**Background**

Fire, police and rescue teams want one aircraft that can search by day and night, speak to people on the ground and drop a small load such as a line or a life vest. We need an electric quadcopter with a gimbal camera for this work. It travels in the back of a service vehicle and is flown by a crew of one or two.

**Goals**

- Fly for 45 minutes on one charge.
- Carry a hanging load of up to 2.5 kg and let it go in flight on command.
- Send live daylight and thermal pictures. The view goes from level to straight down and 120° to either side, and the horizon stays level when the aircraft banks by 30°.
- Let the crew speak to people below.
- One person makes it ready, stows it and changes the battery without tools.

**Constraints**

- Stowed, with propellers and equipment on, it fits a space of 850 x 850 x 600 mm.
- Take-off mass with everything aboard stays under 25 kg, the limit of the operators' flight permission.
- On level ground, only the landing gear comes closer than 100 mm to the ground.
- It takes a hard landing at three times its weight, even on one side first.
- Protection is IP66, for outdoor use from -20 to 50 °C.
- Volume is 300 a year. It is a premium product: cost counts, but after flight time and safety.
- The maker assembles in-house and has a general machine shop. Suppliers cover castings, forgings, mouldings, printed parts, sheet metal, profiles, rubber, springs, surface finishes and electronics. None of them laminates carbon fibre.

The designer's answer:

### What the missions load

I estimate 17.1 kg bare, 18.9 kg with camera, loudspeaker and their rack, and 21.4 kg with 2.5 kg on the hook.

- **Full thrust.** Bare hover takes 17.1 x 9.81 / 4 = 42 N per rotor at 2,500 rpm. At the top speed of 3,830 rpm that becomes 42 x (3,830 / 2,500)² = 99 N. This sizes the arms.
- **Hard landing.** 3 x 21.4 x 9.81 = 630 N, or 315 N on each leg of one skid.

### Flight time asks for large rotors, stowing for small ones

Ideal hover power is T x √(T / 2ρA). Four 762 mm rotors have 1.82 m², so 18.9 kg needs 1,190 W, or about 2,160 W from the battery at an assumed 55% overall.

| Choice | Option | At the brief's limits | Result |
|---|---|---|---|
| Rotor | 560 mm | 2,950 W, 29 minutes | too short |
| | 762 mm | 2,160 W, 40 minutes | taken |
| Stowing | fixed arms | 990 + 762 = 1,752 mm across | doesn't fit |
| | arms that unplug | four loose arms, power contacts remade for each flight | more to lose and to wear |
| | fold down | pod edge at 423 - 377 - 44 = 2 mm above the ground | pods in the grass |
| | fold sideways by 130° | about 765 x 725 x 530 mm | taken |
| Arm tubes | carbon | stiffer for its mass | no supplier |
| | 7075 aluminium | heavier, but stock tube | taken |

All four arms fold the same way round, and each then lies within 5° of the body's lengthwise or crosswise direction. The blades fold back along the arms first.

### A fold that thrust can't open

The hinge pin is upright, so thrust bends the joint (99 N x 0.377 m = 37 N m) but doesn't turn it. Motor torque does: 5 N m over the 54 mm between pin and latch bolt is 93 N. The bending pulls harder: 37 N m over half the joint's 48 mm height is at most 1,540 N, shared by pin and bolt. A tongue on the outer half enters a pocket, where the 7 mm bolt crosses it in shear. The bolt has a flat. Push the crank up 1.7 mm, turn it half round, and the tongue can pass. A spring holds a cross pin in a notch at either end of the turn. Disc springs and friction washers keep a folded arm in place.

Further out, a threaded union lets a motor be exchanged with its tube. Thrust less about 13 N of weight, at 242 mm, gives 21 N m. The cone and its guide bear 34 mm apart and take this as 620 N each. The sleeve only keeps them home.

The inner tubes are 35 x 1 mm. At the saddle's edge the stress is 99 N x 586 mm / 883 mm³ = 66 MPa. The mast's 7 mm lead hole is worse: 55 MPa, times three at its edge, is about 165 MPa. 7075-T6 yields at about 450; the hole's fatigue life is to be tested.

### Carrying arms and legs into one frame

Two 1.5 mm plates stand 45 mm apart and turn each arm's moment into a push and a pull. Split clamps hold the tubes between them, and a pin clocks each tube so that the motors stand upright. A brace over each leg brings the landing moment to both plates.

### Motors and blades

With the hook loaded, hover takes about 2,600 W at 2,790 rpm. With an assumed efficiency of 0.85 that is 650 W x 0.85 / 292 rad/s = 1.9 N m per motor. The direct-drive motor is rated at 2.5 N m and peaks at 5, so there is no reducer. A 12 mm shaft runs in two sealed 6901 bearings, preloaded with 60 N in the direction of thrust.

I estimate a blade's pull at 1,560 N at top speed. A bronze bush spreads it to 17 MPa on the nylon, and 22 mm washers take the flapping moment.

### Keeping jets of water out

The shells part in the plane of the arm axes, so each arm seal is simply trapped between them. A T-section gasket is squeezed from 2.1 to 1.5 mm, and its lip stands behind both walls. Pods, fold faces and unions have O-rings. Battery, horn driver and amplifier are sealed themselves, so the battery box and the loudspeaker's case may drain.

### Equipment on two rails

Two 16 mm rails under the belly carry the battery box behind and the rack with loudspeaker and camera ahead.

- **Gimbal.** Three direct motors of 0.2 N m turn a 144 mm ball, hung on rubber dampers. A moving mass of 0.7 kg that is 15 mm out of balance needs 0.10 N m. Pan has a slip ring. Each motor has its own bearings, and an idler bearing supports the ball opposite the tilt motor.
- **Hook.** A servo draws a 5 mm pin. At 3 g the load is 74 N. With friction of 0.3 under the load and 0.1 in the lined bushes the pin needs 30 N, and about 45 N once its tip has left the far bush. The servo gives 30 N continuously and 60 N at its peak. Its screw locks itself without power.

### Power and leads

The pack is 12S, 44.4 V and 36 Ah: 1,598 Wh in 5.8 kg. Hover with full load draws 59 A. The main fuse is 150 A and sits in a red plug that is pulled from outside by hand. Two power leads and a signal lead run inside each arm, with two open turns of slack before the fold.

### Pieces at 300 aircraft a year

| Pieces | Material | Process, and what it asks |
|---|---|---|
| Frame and rack plates | 7075-T6 | laser-cut; flat, all holes through |
| Arm tubes, struts, skids, rails | 7075-T6 | sawn stock, drilled in jigs where needed |
| Root clamps | 6061-T6 | one extruded section, sawn and drilled |
| Hinges, pods, hubs, rail clamps | 6061-T6 | milled; rounded inside corners |
| Union, stator carrier, bell cap | 6061-T6 | turned; fits cut in one chucking |
| Hinge pins, latch bolts, shafts | stainless 420 | turned, hardened, ground |
| Battery tray, yoke, cradle | 5052-H32 | laser-cut, then bent or rolled |
| Shells, ball, loudspeaker case and horn | PC-ABS | moulded; even walls and draft |
| Blades, skid tees | PA6-GF30 | moulded; thick blade necks cored into ribs |
| Seals | EPDM | pressed, or cut from sheet |
| Mast foot and strap | PA12 | powder printed; no tool |

Stators, magnets, bearings, controllers, cameras, gimbal motors, avionics, battery, servo and connectors are bought.

### Built from the lower plate up

Saddles, board, lower shell, leg sockets and rails go on the lower plate. The finished arms drop in from above, then the caps, braces and upper plate with its avionics close the frame. Canopy, legs, battery box, rack and propellers follow. The battery goes in near the end and the fuse plug last.

For service, eight screws free the canopy, and each speed controller comes down with its pod's cover.

### Check against the brief

| Target | Verdict |
|---|---|
| 45 minutes | missed when equipped: 40 minutes, or 33 with the hook loaded; about 46 bare. All from 90% of the pack, to be flown. The pack must grow to 48 Ah, 2.2 kg more with its box: 1,918 Wh / 2,550 W is 45 minutes equipped, with nothing to spare, so hover power must be measured before the pack's size is settled. Full thrust then falls to 1.7 times the weight, and the legs carry a tenth more |
| 2.5 kg, released in flight | lift met by calculation: full thrust is 1.9 times the weight; release under a swinging load to be tested |
| Live pictures | both cameras feed one encoder, the datalink and a 4G modem; range to be tested |
| Camera's view | met in level flight; banked by 30° with the side that the camera faces up, a skid crosses the line of sight beyond 116°; with that side down, the level view meets a front arm at about 77° and looks through its rotor from about 47° to 108°. A camera 25 mm further forward would clear the skid, but not arm and rotor: this stays open. Pan has ±150° and roll ±40°. Tilt has 90° upward and 90 + 30 = 120° downward, as 90° would lose straight down in that bank; its leads are to be tried at that twist. Skids as long in front as behind would cross the downward view beyond about 100° to the side. They end 150 mm ahead of the middle, because the line of sight at 120° passes their outer edge at 306 - 262.5 / tan 60° = 154 mm. A wide picture still catches a leg there, and landing with forward drift is to be tested, as shorter skids let the nose tip sooner |
| Speech | 20 W loudspeaker; range to be tested |
| No tools | met: hand latches, and thumb screws on the battery door; whether one person can handle the 18.9 kg is to be tried |
| Stowed size | met: about 765 x 725 x 530 mm |
| Under 25 kg | met as drawn, at an estimated 21.4 kg; with the larger pack 23.6, too near the limit to call before it is weighed |
| 100 mm off the ground | met: 111 mm under the ball, and still 106 if the skids' foam is pressed down until the tees touch the ground. The front foam is shorter and gives way first: with only the front tees down, the ball sinks by up to 5 x (306 + 166) / (78 + 166) = 10 mm, to 101, less the sag of the gimbal's dampers. That is still to be worked out; beyond 1 mm it calls for shorter gimbal posts |
| Hard landing | struts reach 127 MPa in bending, of about 450 at yield; the whole leg to be tested |
| IP66 | to be tested for body, arms, pods, pack, plugs, loudspeaker and release, unfolded; horn driver, amplifier and servo are bought to IP66. Missed by the camera, which is only splash-proof: ball and gimbal drives need seals, and the seals' drag on the 0.2 N m motors is to be measured. Not shown for the rotor motors: a 1.5 mm gap under each bell lets in water and dust, so their windings must be bought potted. The GNSS receiver must be ordered to IP66. Folded joints leave the lead ways open and would need covers that close round the leads |
| -20 to 50 °C | to be tested |
| 300 a year, premium | processes suit it; not costed |

The weak spots are my own trades. The aluminium structure takes the equipped aircraft well over my budget of 16.5 kg, which costs flight time. The pack needs 275 Wh/kg, which its supplier must still confirm. The moulds are spread over few aircraft.

The model that follows has neither the larger pack nor the camera's seals. Three questions are open for the buyer: must the camera's view stay clear in a bank, must IP66 hold with the arms folded, and must 45 minutes hold with the hook loaded too, where the larger pack gives 38?

design.py (build123d, millimetres) builds the pieces and their assembly, and ends with product, the parts list, where each made piece names the folder of its shop programs. Its other words: bodies: what moves as one, the first standing still; joins: how the copies of a body hold; joints: a tree, each at 0 in the pose drawn; stops: copies that meet at the end of a range; springs: their two ends; cables: drawn only; order: each copy with the way it comes from, and how far; show: about six seconds of the product at work; yearly: how many are made in a year; spec: the ratings, loads, sizes and flows of such a product; drives: what moves each axis; tools: tool points with their payload; balances: it walks, flies, swims or balances. Part 1 of 5:

FILE: design.py
"""Folding quadcopter with a three-axis ball gimbal. The nose points to -y."""
import functools
import math

from build123d import *


# ---- Threads
PITCH = {2: 0.4, 3: 0.5, 4: 0.7, 5: 0.8}
CLEAR = {2: 2.4, 3: 3.4, 4: 4.5}
SINK_D = 6.8  # countersink for ISO 10642 M3
PILOT_D = 2.4  # for thread-forming screws 2.9
GLUE = 0.1  # bond gap on the diameter
ARM_GLUE = 0.3  # at the arm tubes, which are drawn to +-0.15; glass beads in the epoxy keep the line

# ---- Layout. An arm's frame has x outward, with its origin on the body's axis
ARM_Z = 423
ARM_ANGLES = (45, 135, 225, 315)
HINGE_R, UNION_R, ROTOR_R = 323, 458, 700
TUBE_D, TUBE_WALL, LIGHT_WALL = 35, 1, 0.8  # the light wall is that of the arms beyond the fold, the skids and the rails
FOLD = 130

# ---- Shells; z from the seam, which lies in the arm plane
PLAN = ((0, 178), (67, 152), (138, 81))  # a quarter of the outline
PLAN_R = 9
WALL, DRAFT, SEAM_GAP = 2, 2, 1.5
GASKET_T, GASKET_LIP = 2.1, (1.4, -2.8, 4)  # soft, 30 Shore A; T section: the web between the rims, and the lip behind them (thickness, from, to)
BAND = 65  # half width of the canopy's arched middle
CREASE_R, BROW_R = 5, 2.5  # blends of the canopy's creases, and of its edge
PIP, PIP_R, PIP_H = (124, 80), 3.5, 1  # on the rear shoulders
TAB_ALONG, TAB = 33, (5, 9, 2)  # to lift the canopy by, on its rim beside each arm
HOOD = (  # y, height of the band, ridge (x, z), foot of the flank (x, z), height of the shoulder's edge
    (-190, 13, 146, -19, 153, -25, -27), (-152, 29, 146, -3, 153, -9, -11), (-116, 44, 144, 14, 151, 7, 5),
    (-81, 58, 138, 33, 146, 25, 23), (-46, 68, 129, 42, 138, 32, 29), (-10, 72, 118, 48, 129, 34, 28),
    (28, 71, 106, 52, 119, 35, 27), (66, 65, 95, 52, 109, 35, 26), (106, 55, 83, 48, 97, 34, 25),
    (148, 38, 73, 35, 86, 28, 21), (190, 13, 70, 11, 81, 6, 1))
BELLY = ((0, 0), (-31, 1.1), (-36, 2.8), (-56, 17), (-59, 23))  # z, and how far the outline is set in
FLOOR = BELLY[-1][0]
SHELL_RIBS = {(0, -158): -90, (0, 158): 90, (-123, 0): 180, (123, 0): 0, (70, 128): 45, (-70, 128): 135, (-70, -128): 225, (70, -128): 315}  # each screw, and the way of its rib to the wall
SHELL_SCREWS = list(SHELL_RIBS)
BOSS_D, TOWER_D, TOWER_BORE = 8, 11.4, 7.4
TOWER_SLEEVE = (3.2, 6, 40)  # brings the screw's head to the tower's mouth, where a short key reaches it
SEAL_WASHER = (3.2, 7, 0.5)
SEAL_D, SEAL_FLANGE = 44, 54
ARM_FACE = sum(PLAN[1]) / math.sqrt(2)
NOSE_SLANT = math.degrees(math.atan2(PLAN[0][1] - PLAN[1][1], PLAN[1][0]))
SOCKET_ALONG, SOCKET_Z, SOCKET_D = -18, -15, 10  # nose sockets: along their facet, height, thread
COVER_Y, COVER_Z, COVER_SIZE, COVER_T, COVER_PITCH, COVER_GAP = -12, -13, (48, 23), 3, 52, 0.8
PORT_X, PORT_D, PORT_THREAD, PORT_PLATE_T = -12, 14, 12, 3  # service socket under the cover
AERIAL_Y, AERIAL_Z, AERIAL_STUD = -14, -12, 8
GLAND_YS, VENT_Y, GLAND_D = (10, 34), -40, 12  # battery plus and minus
OUTLETS = {"Payload": (-92, 16), "Release": (-64, 12)}  # sealed sockets in the belly: y, thread
OUTLET_NOSE, PLUG_BEND, PLUG_REACH, PLUG_END = (3, 11), 22, 26, 36
LEG_SLEEVE = (4.3, 7, WALL)  # carries the leg screws' preload past the shell

# ---- Centre frame
DECK_GAP, DECK_T = 45, 1.5
DECK = DECK_GAP / 2 + DECK_T
ROOT_R, ROOT_L, ROOT_W, ROOT_SPLIT, ROOT_STRAP = 98, 32, 54, 1, (32, 3.5)
ROOT_BOLTS, CAP_SCREWS, ROOT_SINK = [(x, y) for x in (-11, 11) for y in (-22, 22)], [(0, -22), (0, 22)], 4.5
TUBE_START = 76
ROOT_PIN, SADDLE_WINDOW = (3, 6), (13, 12, 9)  # clocks the tube and stops it sliding; diameter, height and depth of the saddle's pockets
STANDOFFS = [(x, y) for x in (-22, 22) for y in (-114, 114)]
LEG_BRACE, BRACE_WINDOWS, BRACE_WINDOW_D = (28, 8), (8.5, 22.5, 36.5), 11
HANGER_D, HANGER_SEAL = 7, (7, 1)
BOARD_SIZE, BOARD_CORNER, BOARD_T, BOARD_LIFT = (100, 100), 12, 1.6, 8
BOARD_HOLES = [(x, y) for x in (-44, 44) for y in (-10, 10)]
OUTLET_R, OUTLET_PITCH, SIGNAL_PLUG = 47, 7.2, (38, 14)  # in each arm's frame: an XT60 socket, and a plug for CAN and the lamp
BOARD_PLUGS = {"avionics": (-7, -45), "payload": (9, -44)}
PAD_T = 3
CONTROLLER = (72, 48, 17)
BOXES = {"Datalink": ((0, -68), (56, 44, 19)), "Modem": ((0, 68), (56, 40, 14)), "Signal hub": ((-72, 0), (32, 44, 12)), "Payload regulator": ((72, 0), (32, 44, 14))}  # place, size
BOX_EAR = 4.5
DECK_SLOTS = ((0, -35), (0, 36), (46, 0), (-46, 0), (101, 0), (-101, 0))

# ---- Fold; x from the joint's faces
PIN_Y, PIN_D, BUSH = 27, 5, (7, 5)
PIN_HEAD_D, FRICTION_WASHER, DISC_SPRINGS = 8, (5.3, 10, 1), (5.2, 10, 1.56)  # the pin's shoulder presses the knuckle on the lower ear with 990 N
BLOCK_Z, FORK_Z, KNUCKLE_R = 24, 18, 6
KNUCKLE_Z = FORK_Z - FRICTION_WASHER[2]
FORK_PLAY, TONGUE_PLAY = 0.2, 0.15  # under the upper ear, where the pin's shoulder reaches down to the washer; above and below the tongue
BLOCK_POCKETS, BLOCK_POCKET = [(y, z) for y in (-12, 13) for z in (-17.5, 17.5)], (8, 11)  # in the joint face: diameter, depth
BLOCK_T, FLANGE_X, BLOCK_SIDE, STOP_Y = 15, 9, -23, 20.8
INNER_SLEEVE, OUTER_SLEEVE = (41, 65), (40, 51)  # diameter, reach from the joint's faces
RIB_XS, RIB_W, RIB_D, RIB_ROOT_D = (16, 22, 28), 3, 43, 38
FLAT_L, FLAT_DEPTH, FLAT_PITCH = 10, 0.7, 25  # shallow flats on top of the sleeves, either side of their screws
WAY_D, WAY_L, WAY_RELIEF = 20, 5, 31  # for the leads
ARM_LEADS = ((2.9, -3.8, 4.4), (-2.9, -3.8, 4.4), (0, 1.8, 2.8))  # plus, minus and signal: y, z, diameter
FOLD_SEAL, FOLD_GROOVE = (24, 1.5), (24.6, 28.8, 1.15)  # the O-ring is stretched on to the groove's inner wall and bonded
TUBE_PIN, HINGE_PIN_X, MOUTH = (3, 6), 43, 0.5  # solid pins, pressed into reamed holes wet with the bond's epoxy, clock the tubes and hold them behind the glue; lead-in of the seats
TUBE_SCREW_X, SET_SCREW_XS = -38, (-52, -24)
LATCH, LATCH_D, LATCH_END, LATCH_SEAT = (-6.5, -27), 7, 6, -18.5
TONGUE_L, TONGUE_Y, TONGUE_Z = 13, (-25.5, -19), 16.5  # reaches almost from ear to ear, so that the bolt works in shear
COLLAR_D, COLLAR_L, COLLAR_CUP, CRANK_T, CRANK_L, CRANK_FLAT = 11, 6, (9.2, 5), 2, 23, 2.3
CRANK_WASHER = (3.2, 9, 0.8)
# A spring draws the bolt's cross pin into a notch, locked or open: the crank is pushed up before it turns, and its half turn ends at a wall
LATCH_LIFT, LATCH_TURN, CATCH_PIN, CATCH_REACH, CATCH_Z = 1.7, -180, (2.5, 10), 7, 22.1
NOTCH_W, NOTCH_Z, TRACK_Z = 2.6, 20.8, 22.3
LATCH_SPRING = (0.8, 8.6, 2.5, 10.3)  # wire, outside, active coils, free length
CRANK_Z = -BLOCK_Z - LATCH_LIFT - COLLAR_L

# ---- Union; x from its faces
UNION_THREAD, UNION_PITCH = 44, 1.5
SLEEVE_D, SLEEVE_FROM, SLEEVE_RIBS, SLEEVE_TO = 48, -24, 8, 17
FLUTES, FLUTE_R, FLUTE_DEPTH = 24, 5, 0.4
LOCK_SCREW, LOCK_SCREW_X = (4, 4), 8.5  # a set screw in the sleeve bears on the cone's collar
CONE, CONE_FLANGE, CONE_COLLAR, CONE_WAY = (31, 29, 5), (42, 5), (39, 28), 24
# The cone runs on into a greased guide. Cone and guide's nose bear 34 apart in the socket and take the rotor's moment, 21 N m at full speed, as 620 N each; the sleeve only keeps them home
GUIDE_END, GUIDE_BORE, GUIDE_PLAY = -40, 26, 0.05
UNION_SEAL, UNION_GROOVE = (31, 1), (16.8, -0.8)  # O-ring, and the corner of its groove
SOCKET_SEAT, CONE_SEAT, CLOCK_R = -11, 2, 19.3
SPIGOT_END, SPIGOT_BORE, CONE_PIN_X = -44, CONE[1], 13.5  # the socket is bonded inside the middle tube
# The socket's tube pin is the union's key: it stands in the outlet's keyway and enters the guide's slot, which also holds the plug's rib.
#   The guide enters 40 before home, the key 20, the contacts 7, the cone 5, and the dowel that takes the torque 2.5
KEY_X, KEY_W, KEY_SLOT = -21, 3.05, (3.1, -12)  # keyway and rib; width and end of the slot
OUTLET_FACE, OUTLET_BACK, PLUG_FACE, PLUG_SEAT, CONTACT_L = -18.5, SPIGOT_END - 2, -17.5, -9.5, 8  # the leads part at a plug deep inside the guide

# ---- Pod and motor; origin on the rotor's axis, in the arm plane
MOTOR_D = 88.6
POD_TOP, POD_ROOF, POD_RIM, POD_BORE = 10, 7.5, -11, 84
POD_CUP, PRELOAD_SEAT, PRELOAD_SPRING = (27, 2.8, 18, 4), 7.9, (18.5, 23.5, 0.5)  # shuts the roof under the shaft: outside, its z, inside, its z
MOTOR_SEAL = (4.1, 8, 0.5)
NECK_D, NECK_FROM, NECK_TO = 40, -100, -54
LUG_X, LUG_Y, LUG_Z, LUG_BLEND = (-84, -64), 27, 7, 6
POD_SCREWS = [(x, y) for x in (-79, -69) for y in (-23, 23)]
RIVET_X = -76
POD_WAY = (15, -2)  # diameter, height
DISH_Z, DISH_T, DISH_D = -20, 2, 75
DISH_SCREW_R, MOTOR_SCREW_R = 31, 20
LAMP_X, LAMP_SCREWS = -49, (-10, 10)
POD_VENT = (8, 25)
PHASE_WAY, PHASE_WAY_D, PHASE_R, PHASE_D = (32.5, 0), 11, 2.6, 3.5  # 14 AWG
ESC = (54, 30, 14)
STATOR_D, STATOR_H, STATOR_Z, STATOR_BORE, SLOTS, POLES = 81, 20, 16, 32, 36, 40
RING_BORE, BELL_Z, BELL_TOP = 86, 11.5, 45
MAGNET_SEAT, SKIRT_BORE = 85.2, 86.6  # the ring is thick behind the magnets, where it carries their flux, and thin below them
BEARING = (12, 24, 6)  # 6901
BEARING_ZS = (8.6, 28)
BEARING_SEAT = 23.985  # N7, with retaining compound, for the upper bearing: it still grips when the carrier is warm
SLIDING_SEAT = 24.02  # greased: the lower outer ring slides, so that the wave washer's 60 N go through the balls of both bearings, the same way as the thrust
CARRIER_PILOT, PILOT_END = (30, 8.5), 8.8
SHAFT_HEAD = (16, 2)
HUB_SCREWS = [(x, y) for x in (-11, 11) for y in (-7, 7)]

# ---- Propeller; the hub's z from the bell's top
HUB_T, POST_X, POST_W, POST_TOP, STEP_TOP = 4, (19, 28), 16, 22, 10.5
PIVOT_X, PIVOT_D, ROOT_HALF, BLADE_T = 40, 6, 11.5, 9.3
HUB_L, HUB_W = 2 * (PIVOT_X + ROOT_HALF), 2 * ROOT_HALF
# At full speed a blade pulls with 1,560 N and flaps with 7 N m. The bush takes the pull, with 17 MPa on the nylon; the washers, backed by hub and plate, take the moment at 8 MPa before the bush's play is used up
BLADE_BUSH, BLADE_WASHER, END_PLAY = (6.1, 10, 9.1), (6.2, 22, 1), 0.2
WAVE_WASHER, WAVE_SEAT = (6.4, 12, 0.5), (12.4, 0.6)  # it lies in a recess, out of the load's way, and only gives the friction
PIVOT_PILOT, PIVOT_THREAD = 4.5, (5, 5.5)  # the screw's shoulder stands this deep in the hub, so that its thread takes no bending
TOP_SCREW_X, PLATE_EDGE = sum(POST_X) / 2, 1.2
BLADE = (  # span from the pivot, leading edge (y, z), trailing edge (y, z), thickness
    (10, 9.5, 0, -9.5, 0, 7.6), (18, 12.4, 0, -13.4, -0.9, 10.4), (26, 12.6, -0.1, -17.5, -3.8, 10), (36, 13, 0.4, -23.5, -7.8, 8.1), (50, 14, 1, -32, -13, 6),
    (70, 16, 1.2, -41, -18, 5), (103, 18, 1.2, -42, -18, 4.3), (148, 18, 1, -37, -14, 3.9), (198, 16.5, 0.8, -29, -10, 3.3),
    (248, 14, 0.3, -21.5, -6.5, 2.7), (298, 11, -0.3, -14.5, -4, 2.1), (330, 9, -0.6, -10.5, -3, 1.8), (341, 6, -0.9, -8, -2.6, 1.5))
PAD_L, NECK_SPAN = 9, (18, 70)  # the flat root runs into a thick neck, whose even section turns into the aerofoil over this span
BLADE_EDGE = 0.8
NECK_CORES, CORE_W, CORE_SKIN = (((5, 6.5), (39, 5.8)), ((11, 0), (45, -1)), ((5, -6.5), (41, -8.4))), 2.1, 3.4  # slots core the neck out from below, into ribs under a skin

# ---- Landing gear. A leg's frame has its origin on the skid's axis and z along the strut
SKID_X, SKID_D, SKID_L, FOAM_D, FOAM_L = 245, 18, 403, 35, 173
SKID_FRONT, FRONT_FOAM_L = -150, 70  # the front ends lie behind the camera's line of sight at 120 degrees to the side
LEG_Y, LEG_LEAN, STRUT_D, STRUT_FROM = 60, 19, 20, 20
ROOF_Z = ARM_Z - DECK - WALL
LEG_L = (ROOF_Z - FOAM_D / 2) / math.cos(math.radians(LEG_LEAN))
LEG_TOP_X = SKID_X - LEG_L * math.sin(math.radians(LEG_LEAN))
LEG_SOCKET_D, LEG_SOCKET_L, LEG_FLANGE, LEG_SEAT, LEG_CORE, LEG_RIB = 25, 66, 12, 16, 18, -20
LEG_BORE = STRUT_D + 0.15  # a drawn, anodised tube slides up to its seat, past the slit's end
LEG_SCREWS = [(x, y) for x in (-10, 10) for y in (-14, 14)]
PINCH = (-15.5, -48)
SAW_D, SLIT = 50, 1.5
RING_D, RING_L = 29, 7
TEE_D, TEE_L, TEE_H, TEE_GAP = 25, 36, 42, 0.4
TEE_SCREWS = ((14.5, 35, 4.5, 9), (5.5, 16.3, 12.7, 12.7))  # y, z, height of the boss under the head and of that with the pilot hole

# ---- Mast, on the first arm
MAST_R, MAST_D, MAST_FROM, MAST_TO = 208, 14, 20, 84
MAST_CLAMP_L, MAST_CLAMP_D, MAST_SCREW_Y = 18, 41, 23.5
SEAT_D, GNSS = 46, (48, 19)

# ---- Rails and rack
RAIL_X, RAIL_D, RAIL_Y = 86, 16, (-324, 176)
CLAMP_T, CLAMP_FOOT, CLAMP_EAR, CLAMP_SCREW_Z = 10, 22, 7, 13.5
CLAMP_EYE, CLAMP_EYE_Z = 3, -12.5
RAIL_Z = ARM_Z + FLOOR - CLAMP_FOOT
FOOT_Z = RAIL_Z - CLAMP_FOOT
HANGER_Y, RACK_CLAMP_YS, BOX_CLAMP_YS = 92, (-284, -152), (-24, 152)
RACK_T = 2
RACK_Z = FOOT_Z - 2 * RACK_T
STRIP_X, STRIP_YS = 76, (-294, -230, -196, -132)
GIMBAL_LEAD = (12, -220)  # through the rack
BALL_POST_YS = (-258, 172)

# ---- Battery box
BOX_X, BOX_Y, BOX_Z, BOX_T, LID_T, BOX_BEND = 82, (-48, 188), 210, 1, 1.5, 1.5
POST = 8
POST_AT = BOX_X - BOX_T - POST / 2
POST_YS = (BOX_Y[0] + BOX_T + POST / 2, BOX_Y[1] - BOX_T - POST / 2)
POST_Z = (BOX_Z + 3.5, FOOT_Z - LID_T)
END_SCREW_ZS, SIDE_SCREW_ZS, DOOR_T = (230, 295), (222, 302), 1.5
TERMINAL, TERMINAL_PITCH, TERMINAL_BASE = (170, 263), 42, 6
# The red terminal's cover is a service plug that holds the main fuse: it goes in last, and a pull from outside cuts the whole supply
FUSE_TOWER, FUSE_CONTACTS, FUSE_BARB = (16, 35, 12), (6, 9, 26), (0.6, 12, 9)  # on the base; diameter, length, pitch; height, length, place
TERMINAL_BOSS, TERMINAL_HOLE, PLUG_D, PLUG_L, PLUG_NOSE = 8, 16, 14, 22, 15
CONTACTS = {"Plus": (8, 12), "Minus": (7, 10)}  # pin and shroud: the plus plug is too thick for the minus terminal, the plus pin for the minus plug
PACK = (142, 200, 93)  # leaves a bay for its plugs behind the door, and 6 under the lid's clips for its tolerance and swelling
HANDLE = (84, 24, 8, 20)  # webbing on the pack's back: width, stand-off, height of its lower edge, breadth
LINER, LINER_R = (PACK[0], 228, 0.5), 5
BOX_PAD, BOX_PAD_T, SIDE_PAD_T, SIDE_PAD, TOP_PAD = (120, 30), 4, 10, (30, 231), (120, 16, 16)  # soft polyurethane foam
STOPS, STOP_D, STOP_L, STOP_PAD_T = [(x, z) for x in (-63, 63) for z in (230, 292)], 16, 27, 4  # on the door, beside its screws: they stop the pack 3 short of its plugs
RELEASE_Y, RELEASE_PIN_Z, RELEASE_STROKE, RELEASE_PIN_D, RELEASE_H, RELEASE_SLOT = 0, -17, 16, 5, 25, 10
RELEASE_SCREW_YS, SERVO_Y, SERVO_SCREW_YS = (-11, 11), 42, (48, 92)
# A bright beam under the box carries the hook to the side walls, and its keel keeps hook and servo in line
BEAM_X, BEAM_T, BEAM_W, KEEL_W, KEEL_Y = 84, 4, (24, 16), 14, (-17, 98)  # widths in the middle and at the ends
BEAM_SCREWS = [(x, y) for x in (-75.5, 75.5) for y in (-4, 4)]

# ---- Loudspeaker
SPEAKER_X, SPEAKER_Y, SPEAKER_Z, SPEAKER_WALL = 60, (-196, -82), (271, 310), 1.6
SPEAKER_HANGERS = [(x, y) for x in (-31, 31) for y in (-172, -130)]
SPEAKER_RIBS = [(s * (SPEAKER_X - 0.8), sum(SPEAKER_Y) / 2 + y) for s in (-1, 1) for y in (-36, -12, 12, 36)]
SPEAKER_SCREWS = [(x, y) for x in (-52, 52) for y in (-182, -152)]
THROAT_Y, THROAT_D, HORN_TOP, BASE_T, AMPLIFIER_Y, SPEAKER_LEAD = -112, 25, 2.4, 1.5, -166, (12, -162)
DRIVER_SCREWS = [(x, THROAT_Y) for x in (-19, 19)]
SPEAKER_DRAINS = [(x, AMPLIFIER_Y) for x in (-44, 44)]  # driver and amplifier are sealed themselves
HORN = ((136, 77, -149, -137, -72), (152, 66, -145, -135.5, -77), (178, 56, -141.5, -134, -83), (220, 49.5, -139, -132.5, -87.5), (SPEAKER_Z[0] - BASE_T, 46, -137, -131, -90.5))  # z, half width, y of front, front corners and back

# ---- Gimbal; origin at the ball's centre
BALL = (0, -306, 183)
BALL_R, BALL_WALL, BALL_SEAM, FACE_Y = 72, 2, 54.4, -53
WINDOW_ZS, WINDOW_D, GLASS = (25, -22), 38, (41, 2)
BALL_SCREWS, BALL_BOSS, BALL_SEAT = [(x, z) for x in (-35, 35) for z in (-48, 48)], 5.8, -4
GM_D, GM_H, GM_BORE = 48, 16, 10  # gimbal motor
STATOR_HOLES = [(a, b) for a in (-12, 12) for b in (-12, 12)]
ROTOR_HOLES = [(a, b) for a in (-8, 8) for b in (-8, 8)]
CAP_HOLES, CAP_SEAT = [(a, b) for a in (-17, 17) for b in (-17, 17)], 3.5
YOKE_X, YOKE_Y, YOKE_T, YOKE_W, YOKE_R, YOKE_PAD = 55.5, 74, 3, 28, 30, 29
CHEEK_X, WEB_Y, CRADLE_T, CRADLE_W, CRADLE_R = YOKE_X - GM_H, 40, 2, 32, 2
CAMERA_SCREWS = [(x, z + dz) for z in WINDOW_ZS for x, dz in ((-14, -10), (14, 10))]
SHELL_POSTS = [(x, z) for x in (-29, 29) for z in (-9, 9)]
IDLER = (8, 16, 5)  # 688
IDLER_Z = 4
ROLL_STOP, TILT_STOP = (-28, 6), (20, (6, 21), 3, 18)  # z and diameter: the yoke meets it at 53 degrees; radius, angles, diameter and length: the cradle meets them at 125 downward and 98 upward
THERMAL, ENCODER, ENCODER_Y, SLIP_RING = (38, 44), (38, 38, 10), 11, (-5, 11)
PAN_Z, YAW_W, YAW_T = 78, 36, 7
ROLL_Y = YOKE_Y + YOKE_T + GM_H
YAW_WAY_Y, YAW_WAY_Z, TILT_WAY_Y = 48, 31, 19  # holes for the leads
WAY_HOLE, TILT_WAY = 6, 5
DRIVER_SCREW_ZS, YAW_END = (-34, 22), -41
DAMPERS = [(x, y) for x in (-43, 43) for y in (-10, 40)]
DAMPER_H, DAMPER_PLATE_T = 10, 2
MOUNT_Z = PAN_Z + GM_H
GIMBAL_POST = RACK_Z - BALL[2] - MOUNT_Z - 2 * DAMPER_PLATE_T - DAMPER_H

# Turns that point a piece's z the named way
UP, DOWN, PX, NX, PY, NY = Rot(), Rot(180, 0, 0), Rot(0, 90, 0), Rot(0, -90, 0), Rot(-90, 0, 0), Rot(90, 0, 0)
BASE, TOP = (Align.CENTER, Align.CENTER, Align.MIN), (Align.CENTER, Align.CENTER, Align.MAX)


def polar(r, count, start=0):
    return [(r * math.cos(math.radians(start + 360 * k / count)), r * math.sin(math.radians(start + 360 * k / count))) for k in range(count)]


def turned(points, z):
    """Points of an arm's plan, turned about the body's axis."""
    c, s = math.cos(math.radians(z)), math.sin(math.radians(z))
    return [(x * c - y * s, x * s + y * c) for x, y in points]


def outline(points, plane=Plane.XY, radius=0, only=None):
    """A polygon, with all its corners rounded or those whose numbers are in only."""
    with BuildSketch() as sketch:
        with BuildLine():
            Polyline(*points, close=True)
        make_face()
        if radius:
            corners = [Vector(points[k]) for k in (only or range(len(points)))]
            fillet([v for v in sketch.vertices() if any((Vector(v) - c).length < 1e-6 for c in corners)], radius)
    face = sketch.sketch.face()
    return plane * (face if face.normal_at().Z > 0 else -face)


def lathe(points):
    """Revolves (radius, z) points about z."""
    revolve(outline(points, Plane.XZ), Axis.Z)


def block(x, y, z, mode=Mode.ADD):
    with Locations((sum(x) / 2, sum(y) / 2, sum(z) / 2)):
        Box(abs(x[1] - x[0]), abs(y[1] - y[0]), abs(z[1] - z[0]), mode=mode)


def rod(places, d, length, mode=Mode.ADD):
    """Cylinders that stand on the places."""
    with Locations(*places):
        Cylinder(d / 2, length, align=BASE, mode=mode)


def boss(places, d, length, draft=0.6, mode=Mode.ADD):
    """Like rod, for moulds: it widens by draft degrees, or narrows if that is negative."""
    with Locations(*places):
        Cone(d / 2, d / 2 + length * math.tan(math.radians(draft)), length, align=BASE, mode=mode)


def drill(places, d, depth):
    """Holes that go down from the places."""
    with Locations(*places):
        Cylinder(d / 2, depth, align=TOP, mode=Mode.SUBTRACT)


def tap(places, m, depth):
    """Blind threads, drilled three pitches deeper."""
    drill(places, m, depth)
    drill(places, m - PITCH[m], depth + 3 * PITCH[m])


def sink(places):
    with Locations(*places):
        Cone(CLEAR[3] / 2, SINK_D / 2, (SINK_D - CLEAR[3]) / 2, align=TOP, mode=Mode.SUBTRACT)


def level(points, z, way=UP):
    return [Pos(x, y, z) * way for x, y in points]


def holes(points, d):
    """Holes in the sketch that is being drawn."""
    with Locations(*points):
        Circle(d / 2, mode=Mode.SUBTRACT)


def slots(lines, width):
    for a, b in lines:
        SlotCenterPoint((Vector(a) + Vector(b)) / 2, b, width, mode=Mode.SUBTRACT)


def both_sides(half):
    """An outline from its right half."""
    return [*half, *[(-x, y) for x, y in half[::-1] if x]]


def plain_tube(d, wall, length, start=0):
    with BuildPart() as tube:
        with BuildSketch(Plane.XY.offset(start)):
            Circle(d / 2)
            Circle(d / 2 - wall, mode=Mode.SUBTRACT)
        extrude(amount=length)
    return tube.part


def plate(sketch, thickness):
    with BuildPart() as part:
        extrude(sketch, amount=thickness, dir=(0, 0, 1))
    return part.part


def lathe_part(points):
    with BuildPart() as part:
        lathe(points)
    return part.part


# ======== Body
def plan_points(inset):
    """The body's outline with every side set in."""
    half = [*[(x, -y) for x, y in PLAN], *PLAN[::-1]]
    points = [Vector(p) for p in both_sides(half)]
    normals = [(b - a).normalized().rotate(Axis.Z, 90) for a, b in zip(points, points[1:] + points[:1])]
    return [tuple(p + (m + n) * (inset / (1 + m.dot(n))))[:2] for p, m, n in zip(points, normals[-1:] + normals[:-1], normals)]


def plan(inset, z=0, wall=0):
    return outline(plan_points(inset), Plane.XY.offset(z), PLAN_R - wall)


def on_wall(facing, distance, along, z):
    """A place on the lower shell's drafted wall: z points out of it, y upward."""
    return Rot(0, 0, facing + 90) * Pos(along, -distance, 0) * Rot(90 + DRAFT, 0, 0) * Pos(0, z, 0)


NOSE_FACE = PLAN[0][1] * math.cos(math.radians(NOSE_SLANT))
NOSE_PLACES = [on_wall(-90 + s * NOSE_SLANT, NOSE_FACE, s * SOCKET_ALONG, SOCKET_Z) for s in (-1, 1)]
COVER_PLACE = on_wall(0, PLAN[2][0], COVER_Y, COVER_Z)
COVER_SCREWS = [COVER_PLACE * Pos(s * COVER_PITCH / 2, 0) for s in (-1, 1)]
PORT_PLACE = COVER_PLACE * Pos(PORT_X, 0)
AERIAL_PLACE = on_wall(180, PLAN[2][0], -AERIAL_Y, AERIAL_Z)
HANGERS = [(x, y) for x in (-RAIL_X, RAIL_X) for y in (-HANGER_Y, HANGER_Y)]
LEG_TOPS = [(x, y) for x in (-LEG_TOP_X, LEG_TOP_X) for y in (-LEG_Y, LEG_Y)]
LEG_HOLES = [(x + dx, y + dy) for x, y in LEG_TOPS for dx, dy in LEG_SCREWS]
BRACE_HOLES, SHORT_LEG_HOLES = [(x, y) for x, y in LEG_HOLES if abs(y) < LEG_Y], [(x, y) for x, y in LEG_HOLES if abs(y) > LEG_Y]
ROOT_HOLES, DECK_HOLES = [[p for a in ARM_ANGLES for p in turned([(ROOT_R + x, y) for x, y in points], a)] for points in (ROOT_BOLTS, CAP_SCREWS)]
SADDLE_HOLES = [(x, y) for x, y in ROOT_HOLES if abs(x) < 90]  # none over the legs
ARM_PORTS = [Rot(0, 0, a) * Pos(ARM_FACE + 5, 0, 0) * PX for a in ARM_ANGLES]


@functools.cache
def hood(wall=0):
    """The canopy's outer body, or with wall the room inside it."""
    sections = []
    for y, band, ridge_x, ridge_z, foot_x, foot_z, edge in HOOD:
        half = [(170, -40), (170, edge - wall), (foot_x - wall / 2, foot_z - wall), (ridge_x - wall / 2, ridge_z - wall), (BAND - wall / 4, band - 1.05 * wall)]
        sections.append(outline(both_sides(half), Plane.XZ.offset(-y), CREASE_R, range(2, 8)))
    with BuildPart() as body:
        loft(sections)
        loft([plan(wall + z * math.tan(math.radians(DRAFT)), z, wall) for z in (-wall, 80)], ruled=True, mode=Mode.INTERSECT)
        if not wall:
            sides = [face for face in body.faces() if face.bounding_box().min.Z < 1]
            fillet([edge for face in sides for edge in face.edges() if edge.bounding_box().min.Z > 1], BROW_R)
    return body.part


@functools.cache
def belly(wall=0):
    """The lower shell's outer body with the recesses for the legs, or with wall the room inside it."""
    rise = (0, 0.15, 0.4, 0.7, 1)
    set_in = (1, 1, 0.92, 0.72, 0.3)
    with BuildPart() as body:
        loft([plan(inset + wall * k, z + wall * r, wall) for (z, inset), r, k in zip(BELLY, rise, set_in)], ruled=True)
        for x, y in LEG_TOPS:
            with BuildSketch(Plane.XY.offset(-DECK - WALL + wall)):
                with Locations((x - math.copysign(2 - wall, x), y)):
                    RectangleRounded(42 + 4 * wall, 42 + 2 * wall, 7 + wall)
            extrude(amount=-40, taper=-DRAFT, mode=Mode.SUBTRACT)
    return body.part


def make_canopy():
    with BuildPart() as bosses:  # for heat-set inserts, cored on to the roof
        with Locations(*SHELL_SCREWS):
            Cone(BOSS_D / 2, BOSS_D / 2 + 0.5, 50, align=BASE)
            Cone(1.98, 1.48, 50, align=BASE, mode=Mode.SUBTRACT)
            Cylinder(2, 5, align=BASE, mode=Mode.SUBTRACT)
        for (x, y), facing in SHELL_RIBS.items():
            rib = outline(both_sides([(0.45, GASKET_LIP[2] + 1), (0.9, 50)]), Plane.YZ.offset(BOSS_D / 2 - 1))
            extrude(Pos(x, y) * Rot(0, 0, facing) * rib, amount=20)
        add(hood(WALL / 2), mode=Mode.INTERSECT)
    with BuildPart() as canopy:
        add(hood())
        shoulder = max(point.Z for point, _ in hood().find_intersection_points(Axis((*PIP, 0), (0, 0, 1))))
        with Locations(*[(s * PIP[0], PIP[1], shoulder + PIP_H - PIP_R) for s in (-1, 1)]):
            Sphere(PIP_R, rotation=(90, 0, 0))
        with BuildSketch():
            with Locations(*[Rot(0, 0, a) * Pos(ARM_FACE, (-1) ** (k + 1) * TAB_ALONG) for k, a in enumerate(ARM_ANGLES)]):
                RectangleRounded(*TAB[:2], 2)
        extrude(amount=TAB[2], taper=20)
        add(hood(WALL), mode=Mode.SUBTRACT)
        add(bosses.part)
        drill(ARM_PORTS, SEAL_D, 12)
    return canopy.part


def shell_towers(d, top, within=None):
    with BuildPart() as towers:
        with Locations(*level(SHELL_SCREWS, top)):
            Cone(d / 2 + 1.2, d / 2, 65, align=TOP)
        if within:
            add(within + Solid.make_box(400, 400, 10, Plane((-200, -200, -5))), mode=Mode.INTERSECT)
    return towers.part


def make_lower_shell(drilled=True):
    with BuildPart() as shell:
        add(belly())
        add(belly(WALL), mode=Mode.SUBTRACT)
        block((-200, 200), (-200, 200), (-SEAM_GAP, 1), Mode.SUBTRACT)
        add(shell_towers(TOWER_D, 1.5, belly(WALL / 2)))  # for the canopy's screws
        add(shell_towers(TOWER_BORE, -WALL), mode=Mode.SUBTRACT)
        drill(level(SHELL_SCREWS, 1.5), BOSS_D + 0.4, 1.5)
        drill(SHELL_SCREWS, CLEAR[3], 5)
        drill(ARM_PORTS, SEAL_D, 12)
        drill(level(LEG_HOLES, -DECK), LEG_SLEEVE[1] + 0.2, WALL)
        drill(level(HANGERS, FLOOR + WALL), HANGER_D + 0.2, WALL)
        rod(level(HANGERS, FLOOR), HANGER_SEAL[0] + 2.6, 0.75, Mode.SUBTRACT)  # O-rings
        drill(level([(0, y) for y in (*GLAND_YS, VENT_Y)], FLOOR + WALL), GLAND_D + 0.2, WALL)
        for y, d in OUTLETS.values():
            drill([(0, y, FLOOR + WALL)], d + 0.2, WALL)
        if drilled:
            for place, d in SIDE_HOLES:
                drill([place * Pos(0, 0, 1)], d, WALL + 1.5)
    return shell.part


SIDE_HOLES = [*[(p, SOCKET_D + 0.2) for p in NOSE_PLACES], *[(p, CLEAR[3]) for p in COVER_SCREWS], (PORT_PLACE, PORT_D), (AERIAL_PLACE, AERIAL_STUD + 0.2)]


def gasket_sketch(facing, outer, inner, clear):
    """A band along the rim between two arm seals, that ends clear of the arms' axes."""
    with BuildSketch() as rim:
        add(plan(outer, 0, outer))
        add(plan(inner, 0, inner), mode=Mode.SUBTRACT)
        corner = clear * math.sqrt(2)
        add(outline(turned([(corner, 0), (300, corner - 300), (300, 300 - corner)], facing)), mode=Mode.INTERSECT)
    return rim.sketch


def gasket(facing):
    """Its web is squeezed between the rims; its lip stands behind both walls, keeps them in line and turns back a jet."""
    thick, low, high = GASKET_LIP
    with BuildPart() as seal:
        extrude(Pos(0, 0, -SEAM_GAP / 2) * gasket_sketch(facing, 0.1, WALL + thick / 2, SEAL_D / 2), amount=GASKET_T / 2, both=True)
        extrude(Pos(0, 0, low) * gasket_sketch(facing, WALL, WALL + thick, SEAL_D / 2 + 2.5), amount=high - low, dir=(0, 0, 1))
    return seal.part


def make_end_gasket():
    return gasket(90)


def make_side_gasket():
    return gasket(0)


def make_arm_seal():
    """z runs along the arm from the shell's face."""
    bore, lip, groove = TUBE_D / 2 + 0.05, TUBE_D / 2 - 0.8, SEAL_D / 2 + 0.3
    with BuildPart() as seal:
        outside = [(bore, -5.5), (24.5, -5.5), (24.5, -3), (groove, -3), (groove, 0), (SEAL_FLANGE / 2, 0), (SEAL_FLANGE / 2, 4.5), (bore, 4.5)]
        revolve(outline([*outside, (bore, 0), (lip, -0.7), (lip, -2.3), (bore, -3)], Plane.XZ, 2.5, [6]), Axis.Z)
    return seal.part


def side_cover_sketch():
    with BuildSketch() as cover:
        RectangleRounded(*COVER_SIZE, 2)
        RectangleRounded(COVER_PITCH + 9, 11, 3)
        holes([(s * COVER_PITCH / 2, 0) for s in (-1, 1)], CLEAR[3])
    return cover.sketch


def make_side_cover():
    return plate(side_cover_sketch(), COVER_T)


def port_sketch(port_d, screw_d=0):
    with BuildSketch() as port:
        RectangleRounded(COVER_SIZE[0] - 2, COVER_SIZE[1] - 3, 2)
        RectangleRounded(COVER_PITCH + 9, 11, 3)
        holes([(PORT_X, 0)], port_d)
        if screw_d:
            holes([(s * COVER_PITCH / 2, 0) for s in (-1, 1)], screw_d)
    return port.sketch


def make_cover_gasket():  # 1 mm, squeezed to the cover's gap
    return plate(port_sketch(PORT_D, CLEAR[3]), 1)


def make_port_plate():  # bonded inside the shell
    return plate(port_sketch(PORT_THREAD + 0.2, 3), PORT_PLATE_T)


def make_service_socket():  # USB-C
    with BuildPart() as socket:
        lathe([(0, -12), (PORT_THREAD / 2, -12), (PORT_THREAD / 2, 0), (6.75, 0), (6.75, 1.5), (0, 1.5)])
        with BuildSketch(Plane.XY.offset(1.5)):
            SlotOverall(8.4, 2.6)
        extrude(amount=-6.2, mode=Mode.SUBTRACT)
    return socket.part


def deck_sketch(upper):
    quarter = [(30, 122), (68, 109), *([(113, 87), (113, 58), (130, 53)] if upper else [(119, 83), (130, 79)]), (130, 39), (114, 33)]
    with BuildSketch() as deck:
        add(outline(both_sides([*[(x, -y) for x, y in quarter], *quarter[::-1]]), radius=3))
        holes([*BRACE_HOLES, *(DECK_HOLES if upper else SADDLE_HOLES)], CLEAR[4])
        holes(STANDOFFS, CLEAR[3])
        holes([(x, y) for x in (-34, 34) for y in (-98, 98)], 22)
        holes([(x, y) for x in (-104, 104) for y in (-26, 26)], 10)
        if upper:
            holes([p for name in BOXES for p in box_screws(name)], CLEAR[3])
            slots([((x - 14, y), (x + 14, y)) if y else ((x, y - 14), (x, y + 14)) for x, y in DECK_SLOTS], 12)
            slots([((-8, y), (8, y)) for y in (-74, 74)], 24)
            slots([((x, -6), (x, 6)) for x in (-72, 72)], 18)
            holes([(x, y) for x, y in SHORT_LEG_HOLES if abs(x) < LEG_TOP_X], 8)  # a key reaches the leg screws through these
        else:
            holes([*SHORT_LEG_HOLES, *HANGERS], CLEAR[4])
            holes(BOARD_HOLES, CLEAR[3])
            slots([((0, GLAND_YS[0]), (0, GLAND_YS[1])), *[((x, -18), (x, 18)) for x in (-26, 26)]], 18)
            slots([((0, -92), (0, -66)), ((0, 66), (0, 92)), ((68, 0), (88, 0)), ((-68, 0), (-88, 0))], 26)
            slots([((-10, -36), (10, -36))], 22)
    return deck.sketch


def make_lower_plate():
    return plate(deck_sketch(False), DECK_T)


def make_upper_plate():
    return plate(deck_sketch(True), DECK_T)


def root_clamp_sketch():
    with BuildSketch() as relief:  # leaves a strap round the tube between the two rows of bolts
        Rectangle(ROOT_STRAP[0], DECK_GAP, align=(Align.CENTER, Align.MIN))
        Circle(TUBE_D / 2 + ROOT_STRAP[1], mode=Mode.SUBTRACT)
        fillet(relief.vertices().group_by(Axis.Y)[0], 1.5)
    with BuildSketch() as section:
        with Locations((0, (DECK_GAP + ROOT_SPLIT) / 4)):
            Rectangle(ROOT_W, (DECK_GAP - ROOT_SPLIT) / 2)
        Circle(TUBE_D / 2, mode=Mode.SUBTRACT)
        fillet(section.vertices(), 0.6)
        add(relief.sketch, mode=Mode.SUBTRACT)
    return section.sketch


def root_clamp(hole):
    with BuildPart() as clamp:
        extrude(Plane.YZ * root_clamp_sketch(), amount=ROOT_L / 2, both=True)
        drill(level(ROOT_BOLTS, DECK_GAP / 2), hole, DECK_GAP / 2)
    return clamp.part


SADDLE_WINDOWS = [Pos(0, s * ROOT_W / 2, SADDLE_WINDOW[1]) * way for s, way in ((1, PY), (-1, NY))]
SADDLE_STRAP = Pos(0, 0, TUBE_D / 2 + ROOT_STRAP[1])


def make_root_saddle():
    with BuildPart() as saddle:
        add(root_clamp(4))
        drill([SADDLE_STRAP], ROOT_PIN[0], 2 * ROOT_STRAP[1])
        drill(SADDLE_WINDOWS, SADDLE_WINDOW[0], SADDLE_WINDOW[2])
    return saddle.part


def make_root_cap():
    with BuildPart() as cap:
        add(root_clamp(CLEAR[4]))
        drill(level(ROOT_BOLTS, DECK_GAP / 2), 7.5, ROOT_SINK)
        tap(level(CAP_SCREWS, DECK_GAP / 2), 4, 9)
    return cap.part


BRACE_SCREWS = sorted({(x, 0) for x, _ in LEG_SCREWS})


def make_leg_brace():  # stands between the plates over a leg, and gives them its moment as a push and a pull
    with BuildPart() as brace:
        Box(*LEG_BRACE, DECK_GAP, align=BASE)
        drill(level(BRACE_SCREWS, DECK_GAP), CLEAR[4], DECK_GAP)
        drill([Pos(0, LEG_BRACE[1] / 2, z) * PY for z in BRACE_WINDOWS], BRACE_WINDOW_D, LEG_BRACE[1])
    return brace.part


HANGER_L = -FLOOR - DECK
HANGER_POST = ([(HANGER_D / 2, 0), (HANGER_D / 2, WALL), (5, WALL), (5, WALL + 1.5), (HANGER_D / 2, WALL + 1.5), (HANGER_D / 2, HANGER_L)], [(CLEAR[4] / 2, HANGER_L), (CLEAR[4] / 2, 0)])


def make_hanger_post():  # passes through the shell to the rail clamp; its collar backs the O-ring
    return lathe_part(sum(HANGER_POST, []))


def board_points():
    x, y, c = BOARD_SIZE[0] / 2, BOARD_SIZE[1] / 2, BOARD_CORNER
    return both_sides([(x - c, -y), (x, c - y), (x, y - c), (x - c, y)])


def make_power_board():
    with BuildPart() as board:
        extrude(outline(board_points()), amount=BOARD_T)
        drill(level(BOARD_HOLES, BOARD_T), 3.2, BOARD_T)
        drill([(0, y, BOARD_T) for y in GLAND_YS], 4.4, BOARD_T)  # for the battery leads
    return board.part


def pad_sketch(length, width):
    with BuildSketch() as pad:
        RectangleRounded(length, width, 3)
    return pad.sketch


def make_damping_pad():
    return plate(pad_sketch(CONTROLLER[0] - 4, CONTROLLER[1] - 4), PAD_T)


def box_screws(name):
    (x, y), size = BOXES[name]
    return [(x + s * (size[0] / 2 + BOX_EAR), y - math.copysign(12, y)) if y else (x, y + s * (size[1] / 2 + BOX_EAR)) for s in (-1, 1)]


def cased_unit(size, ears=(), fins=0):
    """A bought board in its case, with a socket in each side, tapped ears and cooling fins."""
    with BuildPart() as unit:
        extrude(pad_sketch(*size[:2]), amount=size[2])
        chamfer(unit.edges().group_by(Axis.Z)[-1], 1)
        if ears:
            with BuildSketch():
                SlotCenterPoint((Vector(ears[0]) + Vector(ears[1])) / 2, ears[0], 9)
                holes(ears, 3)
            extrude(amount=4)
        with Locations((size[0] / 2, 0, 7), (-size[0] / 2, 0, 7)):
            Box(2, 12, 4, mode=Mode.SUBTRACT)
        with Locations((0, size[1] / 2, 7), (0, -size[1] / 2, 7)):
            Box(20, 2, 4, mode=Mode.SUBTRACT)
        if fins:
            with Locations((0, 0, size[2])), GridLocations(5, 1, fins, 1):
                Box(2.5, size[1], 8, mode=Mode.SUBTRACT)
    return unit.part


def make_box(name):
    (x, y), size = BOXES[name]
    return cased_unit(size, [(a - x, b - y) for a, b in box_screws(name)], 9 * (name == "Datalink"))


def make_nose_socket():
    """A panel socket; its dust cap hangs below it on a tether."""
    with BuildPart() as socket:
        lathe([(0, -9), (SOCKET_D / 2, -9), (SOCKET_D / 2, 0), (7.5, 0), (7.5, 3), (6, 3), (6, 12), (5.4, 12.6), (4, 12.6), (4, 7), (0, 7)])
        block((-1.2, 1.2), (-24, -6), (0.6, 2))
        block((-3.5, 3.5), (5, 9.5), (0.4, 3))
        rod([(0, -30, -1)], 15.5, 7)
    return socket.part


def make_blade_aerial():
    with BuildPart() as aerial:
        with BuildSketch(Plane.XY.offset(3.5)):
            with Locations((0, -22)):
                RectangleRounded(20, 86, 5)
        extrude(amount=3.5)
        rod([(0, 0, 0)], 14, 3.5)
        rod([(0, 0, -8)], AERIAL_STUD, 8)
    return aerial.part


def make_gland():
    with BuildPart() as gland:
        lathe([(3.3, -8), (6, -8), (6, 0), (6, 5.5), (8.3, 5.5), (8.3, 16), (6, 22), (3.3, 22)])
        with BuildSketch():
            RegularPolygon(7.5, 6, major_radius=False)
            Circle(3.3, mode=Mode.SUBTRACT)
        extrude(amount=3.5)
    return gland.part


def make_outlet(name):  # z points out of the belly
    r, (flange, nose) = OUTLETS[name][1] / 2, OUTLET_NOSE
    with BuildPart() as outlet:
        lathe([(0, -9), (r, -9), (r, 0), (r + 2, 0), (r + 2, flange), (r, flange), (r, nose), (r - 2, nose), (r - 2, flange), (0, flange)])
        block((-0.7, 0.7), (r - 3, r - 1), (flange, nose))  # key
    return outlet.part


def make_outlet_plug(name):  # the payload's is angled forward
    r, (flange, nose) = OUTLETS[name][1] / 2, OUTLET_NOSE
    end = PLUG_BEND + r - 1 if name == "Payload" else PLUG_END
    with BuildPart() as plug:
        lathe([(0, flange + 1), (r - 2.1, flange + 1), (r - 2.1, nose), (r, nose), (r, flange + 1), (r + 1.5, flange + 1), (r + 1.5, nose + 4), (r - 1, nose + 4), (r - 1, end - 1), (r - 2, end), (0, end)])
        block((-0.8, 0.8), (r - 3.1, r - 1), (flange, nose), Mode.SUBTRACT)
        if name == "Payload":
            rod([Pos(0, 0, PLUG_BEND) * PY], 2 * r - 5, PLUG_REACH)
    return plug.part

def make_vent():
    return lathe_part([(2.5, -8), (6, -8), (6, 0), (8.5, 0), (8.5, 4), (7, 5.5), (0, 5.5), (0, 3), (2.5, 3)])


# ======== Arms
INNER_TUBE = (TUBE_START, HINGE_R - BLOCK_T)
MIDDLE_TUBE = (HINGE_R + FLANGE_X, UNION_R + SOCKET_SEAT)
OUTER_TUBE = (UNION_R + CONE_SEAT, ROTOR_R + NECK_TO)
INNER_TUBE_HOLES = [*[(HINGE_R + TUBE_SCREW_X, side, 5.1) for side in (UP, DOWN)], (ROOT_R, DOWN, ROOT_PIN[0] + 0.1)]  # x, side, diameter
TUBE_PINS = [(HINGE_R + HINGE_PIN_X, DOWN, OUTER_SLEEVE[0] / 2 - 0.1), (UNION_R + KEY_X, PY, TUBE_D / 2), *[(UNION_R + CONE_PIN_X, side, CONE_COLLAR[0] / 2 - 0.1) for side in (DOWN, UP)]]  # x, side, radius of the outer end
MIDDLE_TUBE_HOLES = [(x, side, TUBE_PIN[0] + 0.1) for x, side, _ in TUBE_PINS[:2]]
MAST_HOLE = (MAST_R, UP, 7)
OUTER_TUBE_HOLES = [(ROTOR_R + RIVET_X, UP, 4.1), *[(x, side, TUBE_PIN[0] + 0.1) for x, side, _ in TUBE_PINS[2:]]]


def arm_tube(span, wall, cross_holes):
    with BuildPart() as tube:
        with BuildSketch(Plane.YZ.offset(span[0])):
            Circle(TUBE_D / 2)
            Circle(TUBE_D / 2 - wall, mode=Mode.SUBTRACT)
        extrude(amount=span[1] - span[0])
        for x, side, d in cross_holes:
            rod([Pos(x, 0, 0) * side], d, TUBE_D, Mode.SUBTRACT)
    return tube.part


def make_inner_tube():
    return arm_tube(INNER_TUBE, TUBE_WALL, INNER_TUBE_HOLES)


def make_mast_arm_tube():
    return arm_tube(INNER_TUBE, TUBE_WALL, [*INNER_TUBE_HOLES, MAST_HOLE])


def make_middle_tube():
    return arm_tube(MIDDLE_TUBE, LIGHT_WALL, MIDDLE_TUBE_HOLES)


def make_outer_tube():
    return arm_tube(OUTER_TUBE, LIGHT_WALL, OUTER_TUBE_HOLES)


def tube_seat(mouth, depth):
    """A bonded seat for an arm tube, with its lead-in."""
    r = (TUBE_D + ARM_GLUE) / 2
    drill([mouth], 2 * r, depth)
    with Locations(mouth):
        Cone(r, r + MOUTH, MOUTH, align=TOP, mode=Mode.SUBTRACT)


def flat_spans(screw_x):
    return [(x - FLAT_L / 2, x + FLAT_L / 2) for x in (screw_x - FLAT_PITCH / 2, screw_x + FLAT_PITCH / 2)]


def sleeve_flats(screw_x, top):
    for span in flat_spans(screw_x):
        block(span, (-10, 10), (top - FLAT_DEPTH, top + 1), Mode.SUBTRACT)


TRACK_Y = (LATCH[1] - NOTCH_W / 2, LATCH[1] + CATCH_REACH + 0.7)


def make_inner_hinge():
    d, reach = INNER_SLEEVE
    lug, corner, slot, ear = KNUCKLE_R, 2.6, TONGUE_Z + TONGUE_PLAY, FORK_Z + FORK_PLAY
    back = Plane.YZ.offset(-BLOCK_T)
    with BuildPart() as hinge:
        block_plan = [(-BLOCK_T, LATCH[1] - lug), (0, LATCH[1] - lug), (0, PIN_Y - lug), (lug, PIN_Y - lug), (lug, PIN_Y + lug), (-BLOCK_T, PIN_Y + lug)]
        extrude(outline(block_plan, radius=lug, only=[0, 1, 4, 5]), amount=BLOCK_Z, both=True)
        with BuildSketch(back):  # the fork for the knuckle, with reliefs in its corners, and the gap for the latch bolt
            add(outline([(STOP_Y, -FORK_Z), (50, -FORK_Z), (50, ear), (STOP_Y, ear)]))
            with Locations((STOP_Y, ear - corner), (STOP_Y, corner - FORK_Z)):
                Circle(corner)
            add(outline([(-50, -FORK_Z), (BLOCK_SIDE, -FORK_Z), (BLOCK_SIDE, FORK_Z), (-50, FORK_Z)], radius=corner, only=[1, 2]))
        extrude(amount=30, mode=Mode.SUBTRACT)
        pocket = [(-30, -slot), (TONGUE_Y[1] + corner, -slot), (TONGUE_Y[1] + corner, slot), (-30, slot)]
        extrude(outline(pocket, Plane.YZ, corner, [1, 2]), amount=-TONGUE_L - 0.5, mode=Mode.SUBTRACT)
        rod([Pos(-BLOCK_T, 0, 0) * NX], d, reach - BLOCK_T)
        tube_seat(Pos(-reach, 0, 0) * NX, reach - BLOCK_T)
        drill([PX], WAY_D, reach)
        drill([Pos(-BLOCK_T, 0, 0) * NX], WAY_RELIEF, BLOCK_T - WAY_L)
        with BuildSketch(Plane.YZ):  # O-ring groove
            Circle(FOLD_GROOVE[1] / 2)
            Circle(FOLD_GROOVE[0] / 2, mode=Mode.SUBTRACT)
        extrude(amount=-FOLD_GROOVE[2], mode=Mode.SUBTRACT)
        drill([Pos(0, y, z) * PX for y, z in BLOCK_POCKETS], *BLOCK_POCKET)
        drill([(0, PIN_Y, BLOCK_Z)], PIN_HEAD_D, BLOCK_Z)
        drill([(0, PIN_Y, 0)], PIN_D, BLOCK_Z)
        block((-BLOCK_T, 0), TRACK_Y, (TRACK_Z, BLOCK_Z), Mode.SUBTRACT)  # track and notches for the bolt's cross pin
        block((-BLOCK_T, 0), (TRACK_Y[0], TRACK_Y[0] + NOTCH_W), (NOTCH_Z, BLOCK_Z), Mode.SUBTRACT)
        drill([(*LATCH, BLOCK_Z)], LATCH_D, BLOCK_Z - LATCH_SEAT)
        drill([(*LATCH, 0)], LATCH_END, BLOCK_Z)
        drill([(TUBE_SCREW_X, 0, d / 2)], 5, d)
        sleeve_flats(TUBE_SCREW_X, d / 2)
        drill([Pos(x, d / 2, 0) * PY for x in SET_SCREW_XS], 3, d)
    return hinge.part


def make_outer_hinge():
    d, reach = OUTER_SLEEVE
    pin, nose_r, relief = Vector(0, PIN_Y), 2, 3.1
    nose = pin + Vector(-11, STOP_Y - PIN_Y + nose_r).rotate(Axis.Z, -FOLD)  # meets the inner half when folded
    side = (nose - pin).normalized().rotate(Axis.Z, math.degrees(math.acos((KNUCKLE_R - nose_r) / (nose - pin).length)))
    wing = [(0, BLOCK_SIDE), (FLANGE_X, BLOCK_SIDE), (FLANGE_X, nose.Y + nose_r), (nose.X, nose.Y + nose_r), tuple(nose + side * nose_r)[:2], tuple(pin + side * KNUCKLE_R)[:2], (0, PIN_Y)]
    with BuildPart() as hinge:
        with BuildSketch():
            add(outline(wing, radius=2, only=[2]))
            with Locations(pin):
                Circle(KNUCKLE_R)
            with Locations(nose):
                Circle(nose_r)
            holes([(0, PIN_Y - KNUCKLE_R - relief)], 2 * relief)
        extrude(amount=KNUCKLE_Z, both=True)
        block((0, FLANGE_X), (BLOCK_SIDE, PIN_Y - KNUCKLE_R - 2 * relief - 0.8), (-BLOCK_Z, BLOCK_Z))
        block((-TONGUE_L, FLANGE_X), TONGUE_Y, (-TONGUE_Z, TONGUE_Z))
        drill([(*LATCH, TONGUE_Z)], LATCH_D + 0.1, 2 * TONGUE_Z)
        rod([Pos(FLANGE_X, 0, 0) * PX], d, reach - FLANGE_X)
        rod([Pos(x, 0, 0) * PX for x in RIB_XS], RIB_D, RIB_W)
        for x in RIB_XS[:-1]:
            with BuildSketch(Plane.YZ.offset(x + RIB_W)):
                Circle(RIB_D / 2)
                Circle(RIB_ROOT_D / 2, mode=Mode.SUBTRACT)
            extrude(amount=RIB_W, mode=Mode.SUBTRACT)
        tube_seat(Pos(reach, 0, 0) * PX, reach - FLANGE_X)
        drill([Pos(HINGE_PIN_X, 0, -d / 2) * DOWN], TUBE_PIN[0], d / 2)
        drill([NX], WAY_D, reach)
        drill([Pos(FLANGE_X, 0, 0) * PX], WAY_RELIEF, FLANGE_X - WAY_L)
        drill([(0, PIN_Y, FORK_Z)], BUSH[0], 2 * FORK_Z)
    return hinge.part


PIN_THREAD_Z, PIN_SLOT = (-34, -BLOCK_Z), (1.6, 1.5)
HINGE_PIN = [(0, BLOCK_Z + 3), (3.48, BLOCK_Z + 3), (3.98, BLOCK_Z + 2.5), (3.98, FORK_Z), (2.48, FORK_Z), (2.48, PIN_THREAD_Z[0] + 0.5), (2, PIN_THREAD_Z[0]), (0, PIN_THREAD_Z[0])]


def make_hinge_pin():
    with BuildPart() as pin:
        lathe(HINGE_PIN)
        with Locations((0, 0, HINGE_PIN[0][1])):  # a screwdriver holds it while the nut is set
            Box(2 * PIN_HEAD_D, *PIN_SLOT, align=TOP, mode=Mode.SUBTRACT)
    return pin.part


LATCH_TIP = CRANK_Z - CRANK_T
LATCH_BOLT = [(0, BLOCK_Z + 1), (2.97, BLOCK_Z + 1), (3.47, BLOCK_Z + 0.5), (3.47, LATCH_SEAT), (2.97, LATCH_SEAT), (2.97, LATCH_TIP), (0, LATCH_TIP)]  # the spring draws its shoulder on to the lower ear
LATCH_FLAT = (0.6, (LATCH_SEAT, TONGUE_Z + 0.5))
CATCH_HOLE = Pos(-LATCH_D / 2, 0, CATCH_Z) * NX
BOLT_HOLES, BOLT_HOLE_D = [Pos(0, LATCH_FLAT[0], z) * NY for z in (-10, 10)], 1.5


def make_latch_bolt():
    with BuildPart() as bolt:
        lathe(LATCH_BOLT)
        block((-5, 5), (-5, LATCH_FLAT[0]), LATCH_FLAT[1], Mode.SUBTRACT)  # lets the tongue pass after half a turn
        block((-5, 5), (-5, -CRANK_FLAT), (LATCH_TIP, CRANK_Z), Mode.SUBTRACT)  # drives the crank
        tap([Pos(0, 0, LATCH_TIP) * DOWN], 3, 7)
        drill([CATCH_HOLE], CATCH_PIN[0], LATCH_D)
        drill(BOLT_HOLES, BOLT_HOLE_D, LATCH_D)
    return bolt.part


SPRING_SEAT = COLLAR_L - COLLAR_CUP[1]
LATCH_COLLAR = ([(COLLAR_D / 2, 0), (COLLAR_D / 2, COLLAR_L)], [(COLLAR_CUP[0] / 2, COLLAR_L), (COLLAR_CUP[0] / 2, SPRING_SEAT), (LATCH_END / 2 + 0.05, SPRING_SEAT), (LATCH_END / 2 + 0.05, 0)])
SPRING_L = COLLAR_CUP[1] + LATCH_LIFT


def make_latch_collar():
    return lathe_part(sum(LATCH_COLLAR, []))


def make_latch_spring():
    return plain_tube(LATCH_SPRING[1], LATCH_SPRING[0], SPRING_L)


def crank_sketch():
    with BuildSketch() as seat:
        Circle(LATCH_END / 2 + 0.05)
        with Locations((0, -CRANK_FLAT - 0.1)):
            Rectangle(10, 5, align=(Align.CENTER, Align.MAX), mode=Mode.SUBTRACT)
    with BuildSketch() as crank:
        with Locations((0, -CRANK_L / 2 - 1)):
            SlotCenterToCenter(CRANK_L + 2, 10, rotation=90)
        add(seat.sketch, mode=Mode.SUBTRACT)
        holes([(0, -CRANK_L)], CLEAR[3])
    return crank.sketch


def make_latch_crank():
    return plate(crank_sketch(), CRANK_T)


LATCH_KNOB = [(0, 0), (3.5, 0), (3.5, -11.5), (3, -12), (0, -12)]


def make_latch_knob():
    with BuildPart() as knob:
        lathe(LATCH_KNOB)
        tap([(0, 0, 0)], 3, 6)
    return knob.part


# The union's pieces have z along the arm
BOND_R, SPIGOT_R, GUIDE_R = (TUBE_D + ARM_GLUE) / 2, (TUBE_D - ARM_GLUE) / 2 - LIGHT_WALL, (SPIGOT_BORE - GUIDE_PLAY) / 2
CONE_SLOPE = (CONE[0] - CONE[1]) / 2 / CONE[2]
UNION_SOCKET = ([(SPIGOT_R - MOUTH, SPIGOT_END), (SPIGOT_R, SPIGOT_END + MOUTH), (SPIGOT_R, SOCKET_SEAT), (21, SOCKET_SEAT), (UNION_THREAD / 2, SOCKET_SEAT + 1), (UNION_THREAD / 2, -1), (21, 0)],
                [(UNION_GROOVE[0], 0), UNION_GROOVE, (CONE[0] / 2 + CONE_SLOPE * UNION_GROOVE[1], UNION_GROOVE[1]), (SPIGOT_BORE / 2, -CONE[2]), (SPIGOT_BORE / 2, SPIGOT_END)])
